Hello,

We supply machine shops and college workshops and need a two-leaf folding safety screen to stand beside a lathe or mill. It keeps chips and cutting fluid off people in the gangway, while they can still see the work. The machines have their own guards, so it needs no impact rating.

It should screen up to at least 1.6 m from the floor and, opened straight against a wall, cover at least 750 mm. The work to be seen lies between 1.0 and 1.6 m up. Below that there is nothing to see, but boots and trolleys scuff it, and truck drivers should notice it. Chips must not get through between the leaves.

One person carries it, so no more than 14 kg. Folded, it goes into a rack slot 500 mm wide and 75 mm deep, and upright through a 2.1 m door. It should open to any angle from shut to straight with 20 N at the free edge, and stay where it is set. At a right angle it must stand by itself on a floor sloping 5 degrees in any direction. People will pick it up by one leaf; the other may sag by 20 mm, but nothing may come apart.

Many customers will join several screens in a zigzag. One person must be able to do that on site with hand tools, under ducts 2.1 m from the floor. Fluid spoils clear parts over the years, so these must be replaceable with hand tools too. Shops run from 5 to 45 °C.

We expect to sell 1,000 screens a year, as a mid-priced product. Our workshop makes display frames and partitions: there is no money for moulds, and assembly is bench work with hand tools.

Regards

---

## What the brief sets

Covering 750 mm with two leaves asks for at least 375 mm each; the rack allows 500. I take 440 mm, and a height of 1,830 mm, which passes the door and leaves 270 mm under the ducts.

The load cases are small, but they shape the hinge:

- **Standing** at a right angle on a 5° slope.
- **Folding**, with at most 20 N at the free edge.
- **Lifting by one leaf.** The other, about 58 N, hangs on the hinge.
- **Warming** from 20 °C at assembly to 45 °C. Plastic sheets grow more than a metal frame.

## Standing up, folding and joining

| Choice | Taken | Alternative, and why it loses |
|---|---|---|
| Standing | The V of the leaves is the foot; swing-out feet, not in the model yet, are to back it up near both ends of the fold | Fixed cross feet on a flat screen: at 5°, with the centre of mass 0.93 m up, each needs 930 × tan 5° = 81 mm either side. That is 163 mm, against a 75 mm slot |
| Hinge | Full-length flexible strip | Separate hinges leave a gap to seal. A piano hinge closes it, but drawing its rigid 1.8 m pin to join screens needs about 3.6 m of height |
| Frame | Square-cut rails, screwed | A welded frame cannot be opened for a new window |
| Infill | Clear sheet over a coloured panel | One full-height clear sheet gets scuffed low down and must be replaced whole |
| Clear sheet | 3 mm polycarbonate | 3 mm glass adds 2 × 1.23 l × (2.5 − 1.2) = 3.2 kg, which makes 15.1 kg, and it shatters |

At a right angle the centre of mass lies 131 mm inside the nearest edge of the footprint: a quarter of the leaf (110), half its thickness (14) and 7 from the hinge's offset. It tips at atan(131/930) = 8°.

## A strip that is both hinge and seal

The strip has two 4.2 mm beads on a 0.6 mm web. Each bead lies in a 5 mm socket in an upright's corner, and the web leaves through a 2 mm slot. The bead is 2.2 mm wider than the slot, so it cannot pull out sideways, and its 0.8 mm of play bears ordinary extrusion tolerances.

The web is flat at a right angle and bends a quarter-turn either way. Its 4.5 mm between the slots then spans 4.5 × 0.90 = 4.05 mm. The slot mouths are 4.0 mm apart when the uprights touch, so the faces meet both folded and straight.

**At the floor.** The beads stand on their pins 8 mm up. A strip that ended there would leave chips a gap 8 mm high and 4.5 mm wide, so the web alone runs on past the pins, 8 mm wide and 7 mm long, to 1 mm above the floor.

**Folding force.** I take polyether TPU of 64 Shore D, with a modulus of about 250 MPa. The web's moment at either end is 250 × (1,819 × 0.6³/12) × 1.57/8.8 = 1.5 Nm. Floor friction at a coefficient of 0.3 gives 58 × 0.3 × 0.22 = 3.8 Nm. Together that is 5.3/0.44 = 12 N at the free edge. Friction exceeds the web's moment, so a setting holds.

**Lifting.** A spring pin under each bead and a set screw 2 mm above it trap the strip. When one leaf is lifted, the strip stands on that leaf's pin and the other leaf hangs from its set screw on the strip's top. The strip shortens by 58 × 1,812/(250 × 33 mm²) = 13 mm, so the leaf drops 15 mm. A grade with a fifth of the modulus would drop it over 60 mm, which is why a hard grade with a thin web is used.

**Joining.** Each screen carries a second strip in the rear socket of its left free edge. To join, take out its set screw and the one waiting in the other screen, draw the strip out, set the screens corner to corner, feed it down both sockets, trimmed end first, and put both screws back. Bent over at a radius of 100 mm, its beads strain by 2.1/100 = 2%, so it can go in under the ducts. The rear socket makes the next leaf fold the other way, for the zigzag.

## A frame that opens with two screws

The uprights run full height. Three identical rails, 387 mm long, butt between them, with one ST4.2 × 45 screw at each end. The screw crosses the upright and cuts about 15 mm of full thread in a port in the rail. Ribs on the upright, with 0.6 mm of play over the rail, limit its turning to a little over 1°.

The worst racking comes when the screen is lifted by the free edge of one leaf. That leaf's six joints then carry the other leaf and, on average, half of their own: (58 + 29) × 0.387/(2 × 3) = 5.6 Nm each. Over the 14 mm from screw to rail edge that is 400 N of screw tension. The port's thread bears it: 400/(π × 4.2 × 15 × 5/6) = 2.4 MPa, against a shear strength of about 150 MPa.

The middle rail is centred at 850 mm, so the clear view runs from 867 to 1,799 mm.

To change a window, take out the top rail's two screws, slide the rail up and draw out the sheet. The panel comes out at the bottom in the same way.

## Sheets that can grow

Each sheet stands in its lower gasket, with 2.2 mm free above and 0.9 mm at each side. For 25 K the panel needs 826 × 67×10⁻⁶ × 25 = 1.4 mm in height, and the window 1.1 mm. The side edges sit 21 mm deep, so a sheet that is hit can bow a long way before it leaves the frame; I estimate 85 mm if both edges draw in alike, still to be tested. Only two thin lips of the gasket touch the sheet's faces, so it slides in dry by hand.

## Materials and making at 1,000 a year

Extrusion needs dies but no moulds. Five dies cover the frame, strip and gaskets.

| Piece | Per screen | Material | Process | What it asks of the shape |
|---|---|---|---|---|
| Upright | 4 | Aluminium 6063-T6 | Extrude, saw, drill, tap, anodise, laser-mark | Symmetric, so one piece serves all four places |
| Rail | 6 | Aluminium 6063-T6 | Extrude, saw, anodise | Screw port in the section; no milling |
| Hinge link | 2 | Polyether TPU, 64 Shore D | Extrude, cut, trim the beads off the lowest 7 mm | Solid section; web held to 0.1 mm |
| Window | 2 | Clear polycarbonate, 3 mm | Rout from sheet | Rounded corners, no holes |
| Lower panel | 2 | Orange ABS, 3 mm | Rout from sheet | Same thickness, so the same gaskets |
| Rail gasket | 8 | TPE, 60 Shore A | Extrude, cut square | 11 mm deep |
| Window and panel gaskets | 4 + 4 | TPE, 60 Shore A | Extrude, cut square | 22.7 mm deep, in two lengths |

**Bought:** 12 countersunk tapping screws ISO 7050 ST4.2 × 45, 8 spring pins ISO 8752 3 × 10, and 4 set screws ISO 4026 M6 × 8 with a locking patch. The 5 mm socket is already the core size for M6.

## Building it on the bench

1. Drive the pins into the uprights; clip in all gaskets.
2. Screw the middle rail to the hinge-side upright.
3. Slide panel and window into place.
4. Add bottom and top rails and their screws, then the free-edge upright and its three screws.
5. Build the second leaf, stand both at a right angle and feed in the strips from above, trimmed end first.
6. Turn in the set screws. The fourth waits in the right free edge for the next screen's strip.

## Against the brief

| Target | Verdict |
|---|---|
| Screens to 1.6 m; covers 750 mm | Met: 1,830 and 880 mm |
| View from 1.0 to 1.6 m | Met: 867 to 1,799 mm |
| Low part bears scuffs and is noticed | Met by the orange panel, which is replaceable |
| No chips between the leaves | Met down to 1 mm above the floor, where the web ends. **Missed** below that, where fine chips pass: the tail must reach the floor. The web runs up to 1,820 mm, past the 1.6 m to be screened. Whether its 7 mm loose end stays in the slots is to be tested |
| 14 kg | Met without the feet named below: 11.95 kg, which leaves 2 kg for them |
| Rack slot 500 × 75 mm; 2.1 m door | Met with the joining strip: about 446 × 63 mm, 1,830 mm high. Whether the folded feet keep within the other 12 mm is to be checked |
| 20 N to fold | Met by calculation at friction 0.3: 12 N, or 14 N with the web 0.1 mm too thick. Not shown on rough floors or at 5 °C, where the web is stiffer: friction 0.5 with that thicker web makes it (2.3 + 58 × 0.5 × 0.22)/0.44 = 20 N, so the leaves may need smoother soles; the drag of the feet has still to be added |
| Stays where set | Met in the middle of the travel at friction 0.3; to be tested on oily floors, where it may drift towards a right angle and would then need a thinner web. **Missed near both ends**, where the screen must be held or leant on a wall until it has the feet named below |
| Stands on 5° | Met at a right angle: 8° |
| Lifted by one leaf, 20 mm sag | Met by calculation at room temperature: 15 mm; to be tested at 45 °C, where the strip is softer. Below 58 × 1,812/(18 × 33) = 177 MPa it sags too far, and needs thicker beads in wider sockets |
| Joining by one person under 2.1 m | To be tested |
| Clear part replaceable | Met: two screws |
| 5 to 45 °C | Met for the sheets: 2.2 mm of room for 1.4 mm of growth. To be tested for the hinge strip: if it grows 100×10⁻⁶ per K more than the frame, that is 1,812 × 100×10⁻⁶ × 25 = 4.5 mm against 2 mm of play, so it presses on its stops when warm, with 2.5/1,812 × 250 × 33 = 11 N, less than in lifting |
| No moulds; hand assembly | Met |
| Mid price | Not costed; to be done before release |

**Weak spots**

- A push of 117 × 0.131/1.5 = 10 N at 1.5 m topples the screen. Each leaf needs a foot that can swing out to either side, so that a straight screen has one in front and one behind, and that folds back along the leaf for the rack; its length and place, the push it then withstands, the folding force and the risk of tripping have to be worked out, within the 2 kg and 12 mm still free. The model below doesn't have these feet, and can't be released without them.
- At 150° the margin falls to 69 mm, about 4° of slope. Nearly straight or nearly shut, it must be held or leant on a wall.
- The floor edge is not sealed against running fluid, which can make the gangway slippery. Whether it needs a seal is still to be asked of the buyer.
- The uprights close on each other at both ends of the fold, with no finger guard. Their faces meet flat, which leaves no room for a soft one, so fingers can be crushed there, hardest at the hinge. So every upright is to get a warning against crushed fingers, laser-marked in black on both side faces, 1.2 m up, which isn't drawn yet; the free edges need it too, as they become hinges in a zigzag. The hazard itself stays open: a wider link, with room for soft faces, has to be worked out within the same 12 mm. Each leaf still needs a marked place to hold it, clear of the closing faces. Its outer face won't do, as in a zigzag that closes on the next screen; the place has to be worked out before release, and the model below doesn't have it.
- The strip's solid beads may sink as they cool; the play in the sockets allows for it.

design.py (build123d, millimetres) builds the pieces and their assembly, and ends with product, the parts list, where each made piece names the folder of its shop programs. Its other words: bodies: what moves as one, the first standing still; joins: how the copies of a body hold; joints: a tree, each at 0 in the pose drawn; order: each copy with the way it comes from, and how far; show: about six seconds of the product at work; flexes: a piece that bends as the hinge; yearly: how many are made in a year; spec: the ratings, loads, sizes and flows of such a product.

FILE: design.py
"""Two-leaf folding machine safety screen."""
from math import sqrt

from build123d import *


# Leaf: x runs from the hinge edge to the free edge, y through its thickness
HEIGHT = 1830
LEAF_W = 440
MID_RAIL_Z = 850
OPENING = 90  # between the leaves, as they stand

# Frame profiles
UPRIGHT_W = 28
UPRIGHT_D = 28
CORNER = 4  # chamfer on both edges of the end face
RIB = 1.5  # the upright's side walls run on past the rails' ends and keep them from turning
RAIL_H = 28
RAIL_D = 25  # between those ribs
WALL = 1.2
END_WALL = 3.8  # takes the countersink
EDGE_R = 0.8
TIP_R = 0.4
GROOVE_W = 9.5
MOUTH_W = 8  # between the nibs that hold the gasket
WEB = 1.6  # of the rail
PORT_D = 3.4  # core size for ST4.2
PORT_BOSS = 6
PORT_OPEN = 60  # degrees

# Hinge: a strip of 64 Shore D; its two beads lie in the uprights' corner sockets and carry a hanging leaf, its thin web bends
LINK_GAP = 4.5  # between the uprights, as they stand
LINK_Z = 8  # the beads stand on their pins just above the floor
LINK_L = 1812
LINK_TAIL = 7  # of web alone, past the pins
LINK_TAIL_W = 8  # ends in the slots, clear of the pins
LINK_WEB = 0.6
BEAD_D = 4.2
SOCKET_D = 5  # core size for M6
SOCKET_IN = 5  # from both faces of the corner
SOCKET_WALL = 1.5  # toward the chamber
SOCKET_LEAD = 6.4  # countersink at the top, leads bead and screw in
SLOT_W = 2  # lets the web out of the socket
SWING = 90  # of the web at each bead; at both ends of the fold the uprights meet

# Infills: each stands in its lower gasket, and has room to grow at the top and at both sides
SHEET_T = 3
SIDE_BITE = 21  # sheet in the uprights
TOP_BITE = 8  # sheet in the rail above
SHEET_R = 2

# Gaskets: U-channels of 60 Shore A that clip into the grooves; only two thin lips touch the sheet's faces
GASKET_W = 10.5
GASKET_PROUD = 3
GASKET_BEVEL = 1
GASKET_PLAY = 0.2  # to the nibs
GASKET_LEG = 1
GASKET_BACK = 0.8
BARB = 0.8
BARB_L = 2
LIP_T = 0.9
LIP_ROOT = 0.7  # above the frame
LIP_TIP = 2  # down in the groove
LIP_BEND = 0.5  # by which the sheet bends each lip aside
OVERLENGTH = 0.6  # of the upright strips, presses the corners shut

# Countersunk tapping screw ISO 7050 ST4.2 x 45
SCREW_D = 4.2
SCREW_L = 45
SCREW_PITCH = 1.4
HEAD_D = 8.4
HEAD_H = 2.6
POINT_L = 3.7
RECESS_W = 4.6
SINK_D = 9.4  # ISO 15065, takes the head flush
CLEAR_D = 4.5

# Spring pin ISO 8752 3 x 10 under each bead, driven flush through both walls of the socket
PIN_D = 3  # as fitted; 3.3 to 3.5 when free
PIN_L = 10
PIN_BORE = 1.8
PIN_Y = 8.2

# Set screw ISO 4026 M6 x 8 over each bead, flush with the top; the fourth waits in the socket for the next screen's joiner
STOP_D = 6
STOP_L = 8
STOP_PITCH = 1
STOP_TAP = 10
STOP_KEY = 3
STOP_CHAMFER = 0.6

RAIL_Z = (RAIL_H / 2, MID_RAIL_Z, HEIGHT - RAIL_H / 2)
SEAT = UPRIGHT_W - RIB  # the face that the rails and gaskets lie on
RAIL_L = LEAF_W - 2 * SEAT
PANEL_H = RAIL_Z[1] - RAIL_Z[0] - RAIL_H
WINDOW_H = RAIL_Z[2] - RAIL_Z[1] - RAIL_H
UPRIGHT_GROOVE = SEAT - END_WALL
RAIL_GROOVE = (RAIL_H - PORT_BOSS) / 2
FOOT_BITE = RAIL_GROOVE - GASKET_BACK
PANEL_GASKET_L = PANEL_H - 2 * GASKET_PROUD + OVERLENGTH  # butts between the rail gaskets
WINDOW_GASKET_L = WINDOW_H - 2 * GASKET_PROUD + OVERLENGTH
SOCKET_Y = UPRIGHT_D / 2 - SOCKET_IN
SLOT_Y = (UPRIGHT_D - CORNER) / 2  # the slot opens in the middle of the chamfer
BEAD_IN = (SOCKET_IN - CORNER / 2) * sqrt(2)  # from there to the socket's centre
PIN_Z = LINK_Z - PIN_D / 2
FROM_LEFT = (Align.MIN, Align.CENTER)


def upright_section():
    """Two boxes beside a glazing groove that reaches the end wall, and a slotted socket in both far corners.

    The groove's walls carry the screws' load straight to the rails.
    """
    side_y, groove_y = UPRIGHT_D / 2 - WALL, GROOVE_W / 2 + WALL
    with BuildSketch() as chambers:
        Polygon((SOCKET_IN, groove_y), (SEAT - WALL, groove_y), (SEAT - WALL, side_y), (SOCKET_IN, side_y), align=None)
        with Locations((SOCKET_IN, SOCKET_Y)):
            Circle(SOCKET_D / 2 + SOCKET_WALL, mode=Mode.SUBTRACT)
        fillet(chambers.vertices(), EDGE_R)
        mirror(about=Plane.XZ)
    with BuildSketch() as section:
        Rectangle(UPRIGHT_W, UPRIGHT_D, align=FROM_LEFT)
        chamfer(section.vertices().group_by(Axis.X)[0], CORNER)
        with Locations((SEAT, 0)):
            Rectangle(RIB, 2 * side_y, align=FROM_LEFT, mode=Mode.SUBTRACT)
        with Locations((END_WALL, 0)):
            Rectangle(UPRIGHT_GROOVE - WALL, GROOVE_W, align=FROM_LEFT, mode=Mode.SUBTRACT)
            Rectangle(UPRIGHT_GROOVE, MOUTH_W, align=FROM_LEFT, mode=Mode.SUBTRACT)
        for side in (-1, 1):
            with Locations((SOCKET_IN, side * SOCKET_Y)):
                Circle(SOCKET_D / 2, mode=Mode.SUBTRACT)
                Rectangle(2 * BEAD_IN, SLOT_W, rotation=side * 135, align=FROM_LEFT, mode=Mode.SUBTRACT)
        fillet([v for v in section.vertices() if v.X < SOCKET_IN or v.X > SEAT - WALL / 2], TIP_R)
        add(chambers.sketch, mode=Mode.SUBTRACT)
    return section.sketch


def rail_section():
    """H with a box on each side, and a screw port in its web that is open downward."""
    box_w = (RAIL_D - GROOVE_W) / 2
    with BuildSketch() as section:
        RectangleRounded(RAIL_D, RAIL_H, EDGE_R)
        Rectangle(GROOVE_W, RAIL_H - 2 * WALL, mode=Mode.SUBTRACT)
        Rectangle(MOUTH_W, RAIL_H, mode=Mode.SUBTRACT)
        Rectangle(GROOVE_W, WEB)
        Circle(PORT_BOSS / 2)
        Circle(PORT_D / 2, mode=Mode.SUBTRACT)
        Triangle(a=PORT_BOSS, b=PORT_BOSS, C=PORT_OPEN, rotation=-90 - PORT_OPEN / 2, align=Align.MIN, mode=Mode.SUBTRACT)
        mouths = [v for v in section.vertices() if abs(v.X) < GROOVE_W and abs(v.Y) > (RAIL_H - WALL) / 2]
        fillet(mouths + [v for v in section.vertices() if abs(v.Y) < PORT_BOSS / 2], TIP_R)
        with GridLocations(GROOVE_W + box_w, 0, 2, 1):
            RectangleRounded(box_w - 2 * WALL, RAIL_H - 2 * WALL, EDGE_R, mode=Mode.SUBTRACT)
    return section.sketch


def link_section():
    """Two solid beads on a web, which is flat when the leaves stand at a right angle."""
    pitch = LINK_GAP + 2 * BEAD_IN
    with BuildSketch() as section:
        Rectangle(pitch, LINK_WEB)
        with GridLocations(pitch, 0, 2, 1):
            Circle(BEAD_D / 2)
        fillet([v for v in section.vertices() if abs(v.X) < pitch / 2 and abs(v.Y) > LINK_WEB / 4], LINK_WEB / 2)
    return section.sketch


def gasket_section(depth):
    """U-channel; its shoulders lie on the frame at y = 0, its barbs catch under the nibs, its lips are drawn into the sheet."""
    outer = MOUTH_W / 2 - GASKET_PLAY
    inner, catch, tip = outer - GASKET_LEG, -WALL - GASKET_PLAY, SHEET_T / 2 - LIP_BEND
    with BuildSketch() as section:
        Polygon((0, -depth), (outer - GASKET_BACK, -depth), (outer, GASKET_BACK - depth),
                (outer, catch - BARB_L), (outer + BARB, catch), (outer, catch), (outer, 0),
                (GASKET_W / 2, 0), (GASKET_W / 2, GASKET_PROUD - GASKET_BEVEL), (GASKET_W / 2 - GASKET_BEVEL, GASKET_PROUD),
                (inner, GASKET_PROUD), (tip, -LIP_TIP), (tip + LIP_T, -LIP_TIP), (inner, LIP_ROOT),
                (inner, GASKET_BACK - depth), (0, GASKET_BACK - depth), align=None)
        mirror(about=Plane.YZ)
    return section.sketch


def make_upright():
    with BuildPart() as upright:
        extrude(upright_section(), HEIGHT)
        end_face = Plane(origin=(0, 0, 0), x_dir=(0, -1, 0), z_dir=(-1, 0, 0))
        with Locations(end_face):
            with Locations([(0, z) for z in RAIL_Z]):
                CounterSinkHole(CLEAR_D / 2, SINK_D / 2, END_WALL, counter_sink_angle=90)
            with Locations((-PIN_Y, PIN_Z), (PIN_Y, PIN_Z)):  # for the stop pins
                Hole(PIN_D / 2, PIN_L)
        with Locations([(SOCKET_IN, y, HEIGHT) for y in (-SOCKET_Y, SOCKET_Y)]):  # tapped for the stop screws
            CounterSinkHole(STOP_D / 2, SOCKET_LEAD / 2, STOP_TAP, counter_sink_angle=90)
    return upright.part


def make_rail():
    with BuildPart() as rail:
        with BuildSketch(Plane.YZ):
            add(rail_section())
        extrude(amount=RAIL_L / 2, both=True)
    return rail.part


def make_hinge_link():
    with BuildPart() as link:
        extrude(link_section(), LINK_L)
        with BuildSketch():  # the beads are trimmed off here
            Rectangle(LINK_TAIL_W, LINK_WEB)
        extrude(amount=-LINK_TAIL)
    return link.part


def infill(clear_h):
    with BuildPart() as sheet:
        with BuildSketch():
            RectangleRounded(clear_h + FOOT_BITE + TOP_BITE, RAIL_L + 2 * SIDE_BITE, SHEET_R)
        extrude(amount=SHEET_T / 2, both=True)
    return sheet.part


def make_window():
    return infill(WINDOW_H)


def make_lower_panel():
    return infill(PANEL_H)


def gasket(length, depth):
    """A square-cut strip along x for one side of an opening; +z points into the opening."""
    with BuildPart() as strip:
        with BuildSketch(Plane.YZ):
            add(gasket_section(depth))
        extrude(amount=length / 2, both=True)
    return strip.part


def make_rail_gasket():
    return gasket(RAIL_L, RAIL_GROOVE)


def make_window_gasket():
    return gasket(WINDOW_GASKET_L, UPRIGHT_GROOVE)


def make_panel_gasket():
    return gasket(PANEL_GASKET_L, UPRIGHT_GROOVE)


def make_frame_screw():
    rim = HEAD_H - (HEAD_D - SCREW_D) / 2
    with BuildPart() as screw:
        with BuildSketch(Plane.XZ):
            Polygon((0, 0), (0, -SCREW_L), (SCREW_D / 2, POINT_L - SCREW_L), (SCREW_D / 2, -HEAD_H),
                    (HEAD_D / 2, -rim), (HEAD_D / 2, 0), align=None)
        revolve()
        with BuildSketch():  # cross recess H2, straight-sided
            Rectangle(RECESS_W, 1)
            Rectangle(1, RECESS_W)
        extrude(amount=-2, mode=Mode.SUBTRACT)
    return screw.part


def make_stop_pin():
    with BuildPart() as pin:  # without its slit and chamfers
        with BuildSketch(Plane.YZ):
            Circle(PIN_D / 2)
            Circle(PIN_BORE / 2, mode=Mode.SUBTRACT)
        extrude(amount=PIN_L)
    return pin.part


def make_stop_screw():
    with BuildPart() as screw:
        Cylinder(STOP_D / 2, STOP_L, align=(Align.CENTER, Align.CENTER, Align.MAX))
        chamfer(screw.edges().sort_by(Axis.Z)[0], STOP_CHAMFER)
        with BuildSketch():
            RegularPolygon(STOP_KEY / 2, 6, major_radius=False)
        extrude(amount=-STOP_KEY, mode=Mode.SUBTRACT)
    return screw.part


# The centre link lies along x; each leaf turns where the web leaves its slot
SLANT = 90 - OPENING / 2
LEFT = Pos(-LINK_GAP / 2, 0) * Rot(Z=180 + SLANT) * Pos(-CORNER / 2, -SLOT_Y)
RIGHT = Pos(LINK_GAP / 2, 0) * Rot(Z=-SLANT) * Pos(-CORNER / 2, SLOT_Y)
LEAVES = (LEFT, RIGHT)
EDGES = (Pos(), Pos(LEAF_W, 0) * Rot(Z=180))  # hinge edge and free edge of a leaf
# Two standing screens are joined by feeding this strip down both sockets: it bends over at the top, so neither is lifted
JOINER = LEFT * EDGES[1] * Pos(CORNER / 2, SLOT_Y, LINK_Z) * Rot(Z=135)
PANEL_AT = Pos(LEAF_W / 2, 0, (RAIL_Z[0] + RAIL_Z[1]) / 2)
WINDOW_AT = Pos(LEAF_W / 2, 0, (RAIL_Z[1] + RAIL_Z[2]) / 2)
UPENDED = Pos(Z=(TOP_BITE - FOOT_BITE) / 2) * Rot(Y=90) * Rot(X=90)

if __name__ == "__main__":
    upright, rail, link = make_upright(), make_rail(), make_hinge_link()
    window, panel, screw = make_window(), make_lower_panel(), make_frame_screw()
    pin, stop = make_stop_pin(), make_stop_screw()
    rail_gasket, window_gasket, panel_gasket = make_rail_gasket(), make_window_gasket(), make_panel_gasket()
    assembly = Compound(children=[
        *[leaf * edge * upright for leaf in LEAVES for edge in EDGES],  # Upright
        *[leaf * Pos(LEAF_W / 2, 0, z) * rail for leaf in LEAVES for z in RAIL_Z],  # Rail
        *[leaf * WINDOW_AT * UPENDED * window for leaf in LEAVES],  # Window
        *[leaf * PANEL_AT * UPENDED * panel for leaf in LEAVES],  # Lower panel
        *[leaf * at * Rot(Y=a) * Pos(Z=-h / 2) * rail_gasket for leaf in LEAVES
          for at, h in ((PANEL_AT, PANEL_H), (WINDOW_AT, WINDOW_H)) for a in (0, 180)],  # Rail gasket
        *[leaf * WINDOW_AT * Rot(Y=a) * Pos(Z=-RAIL_L / 2) * window_gasket for leaf in LEAVES for a in (90, -90)],  # Window gasket
        *[leaf * PANEL_AT * Rot(Y=a) * Pos(Z=-RAIL_L / 2) * panel_gasket for leaf in LEAVES for a in (90, -90)],  # Panel gasket
        *[leaf * edge * Pos(Z=z) * Rot(Y=-90) * screw for leaf in LEAVES for edge in EDGES for z in RAIL_Z],  # Frame screw
        Pos(Z=LINK_Z) * link,  # Hinge link-1
        JOINER * Pos(X=LINK_GAP / 2) * link,  # Hinge link-2
        *[leaf * edge * Pos(0, y, PIN_Z) * pin for leaf in LEAVES for edge in EDGES for y in (-PIN_Y, PIN_Y)],  # Stop pin
        *[leaf * edge * Pos(SOCKET_IN, y, HEIGHT) * stop for leaf, y in zip(LEAVES, (SOCKET_Y, -SOCKET_Y)) for edge in EDGES],  # Stop screw
    ])


def copies(piece, leaf, count):
    """The names of a piece's copies in the left (0) or right (1) leaf."""
    return [f"{piece}-{leaf * count + k + 1}" for k in range(count)]


def put(names, way, travel):
    return {"put": names, "from": list(way), "travel": travel}


def group(name, *steps):
    return {"group": f"{name} with gaskets", "steps": [{"put": [name]}, *steps]}


def leaf_steps(leaf):
    """Gaskets are clipped into the profiles, and the frame is screwed together round the sheets, from the hinge edge outward."""
    out, up = LEAVES[leaf].x_axis.direction, Vector(0, 0, 1)
    uprights, rails, screws = copies("Upright", leaf, 2), copies("Rail", leaf, 3), copies("Frame screw", leaf, 6)
    strips, sides = copies("Rail gasket", leaf, 4), zip(copies("Panel gasket", leaf, 2), copies("Window gasket", leaf, 2))
    inner, outer, bottom, middle, top = ([f"@{name} with gaskets"] for name in uprights + rails)
    return [
        *[group(name, put(copies("Stop pin", 2 * leaf + k, 2), -way, 20), put(list(pair), way, 30))
          for k, (name, pair, way) in enumerate(zip(uprights, sides, (out, -out)))],
        group(rails[0], put(strips[:1], up, 20)),
        group(rails[1], put(strips[1:2], -up, 20), put(strips[2:3], up, 20)),
        group(rails[2], put(strips[3:], -up, 20)),
        {"put": inner}, put(middle, out, 20), put(screws[1:2], -out, 50),
        *[{"put": copies(sheet, leaf, 1), "path": [list(way * 20), list(out * 30)]} for sheet, way in (("Lower panel", -up), ("Window", up))],
        put(bottom, -up, 40), put(top, up, 40), put(screws[0:3:2], -out, 50),
        put(outer, out, 30), put(screws[3:], out, 50)]


IN_A_LEAF = {"Upright": 2, "Rail": 3, "Window": 1, "Lower panel": 1, "Rail gasket": 4, "Window gasket": 2,
             "Panel gasket": 2, "Frame screw": 6, "Stop pin": 4, "Stop screw": 2}
BEAD_RANGE = [-SWING / 2, SWING / 2]  # both beads low: folded; both high: in line

product = {
    "name": "Folding machine safety screen",
    "yearly": 1000,
    "pieces": {
        "Upright": {"folder": "upright", "material": "aluminium 6063-T6", "finish": "aluminium"},
        "Rail": {"folder": "rail", "material": "aluminium 6063-T6", "finish": "aluminium"},
        "Hinge link": {"folder": "hinge_link", "material": "TPU", "finish": "black plastic"},
        "Window": {"folder": "window", "material": "PC", "finish": "clear"},
        "Lower panel": {"folder": "lower_panel", "material": "ABS", "finish": "#f5b53c plastic"},
        "Rail gasket": {"folder": "rail_gasket", "material": "TPE", "finish": "black rubber"},
        "Window gasket": {"folder": "window_gasket", "material": "TPE", "finish": "black rubber"},
        "Panel gasket": {"folder": "panel_gasket", "material": "TPE", "finish": "black rubber"},
        "Frame screw": {"bought": "countersunk tapping screw ISO 7050 ST4.2x45, hardened stainless",
                        "material": "stainless steel 420", "finish": "stainless steel", "grams": 4,
                        "threads": [{"male": True, "d": SCREW_D, "pitch": -SCREW_PITCH, "from": [0, 0, -HEAD_H], "to": [0, 0, -SCREW_L]}]},
        "Stop pin": {"bought": "spring pin ISO 8752 3x10", "material": "stainless spring steel 301", "finish": "stainless steel", "grams": 0.4},
        "Stop screw": {"bought": "set screw ISO 4026 M6x8 with nylon locking patch", "material": "stainless steel 304", "finish": "stainless steel",
                       "grams": 1.5, "threads": [{"male": True, "d": STOP_D, "pitch": STOP_PITCH, "from": [0, 0, 0], "to": [0, 0, -STOP_L]}]},
    },
    "bodies": {
        "left leaf": ["Upright-1"],
        "link": ["Hinge link-1"],
        "right leaf": [name for piece, count in IN_A_LEAF.items() for name in copies(piece, 1, count)],
        "joiner": ["Hinge link-2"],
    },
    "joins": [[pin, f"Upright-{k + 1}", "press"] for k in range(4) for pin in copies("Stop pin", k, 2)],
    # The web draws the leaves lightly toward a right angle; their friction on the floor is stronger, and keeps any setting
    "joints": [
        {"name": "left bead", "type": "hinge", "on": "left leaf", "moves": "link", "flexes": "Hinge link-1",
         "at": [-LINK_GAP / 2, 0, MID_RAIL_Z], "axis": [0, 0, 1], "range": BEAD_RANGE},
        {"name": "right bead", "type": "hinge", "on": "link", "moves": "right leaf", "flexes": "Hinge link-1",
         "at": [LINK_GAP / 2, 0, MID_RAIL_Z], "axis": [0, 0, 1], "range": BEAD_RANGE},
        {"name": "joiner bead", "type": "hinge", "on": "left leaf", "moves": "joiner", "flexes": "Hinge link-2",
         "at": list(JOINER.position), "axis": [0, 0, 1], "range": BEAD_RANGE},
    ],
    "order": [
        *leaf_steps(0),
        {"group": "right leaf", "steps": leaf_steps(1)},
        put(["@right leaf"], (1, 0, 0), 60),
        put(["Hinge link-1", "Hinge link-2"], (0, 0, 1), HEIGHT),
        put(copies("Stop screw", 0, 4), (0, 0, 1), 20),
    ],
    # Folded or nearly in line, the screen is steadied by hand
    "show": [
        {"move": {"left bead": 30, "right bead": 30}, "seconds": 1.5},
        {"move": {"left bead": -SWING / 2, "right bead": -SWING / 2}, "seconds": 2.5},
        {"move": {"left bead": 0, "right bead": 0}, "seconds": 2},
    ],
    "spec": {"size": [None, None, HEIGHT], "grams": 11950},
}
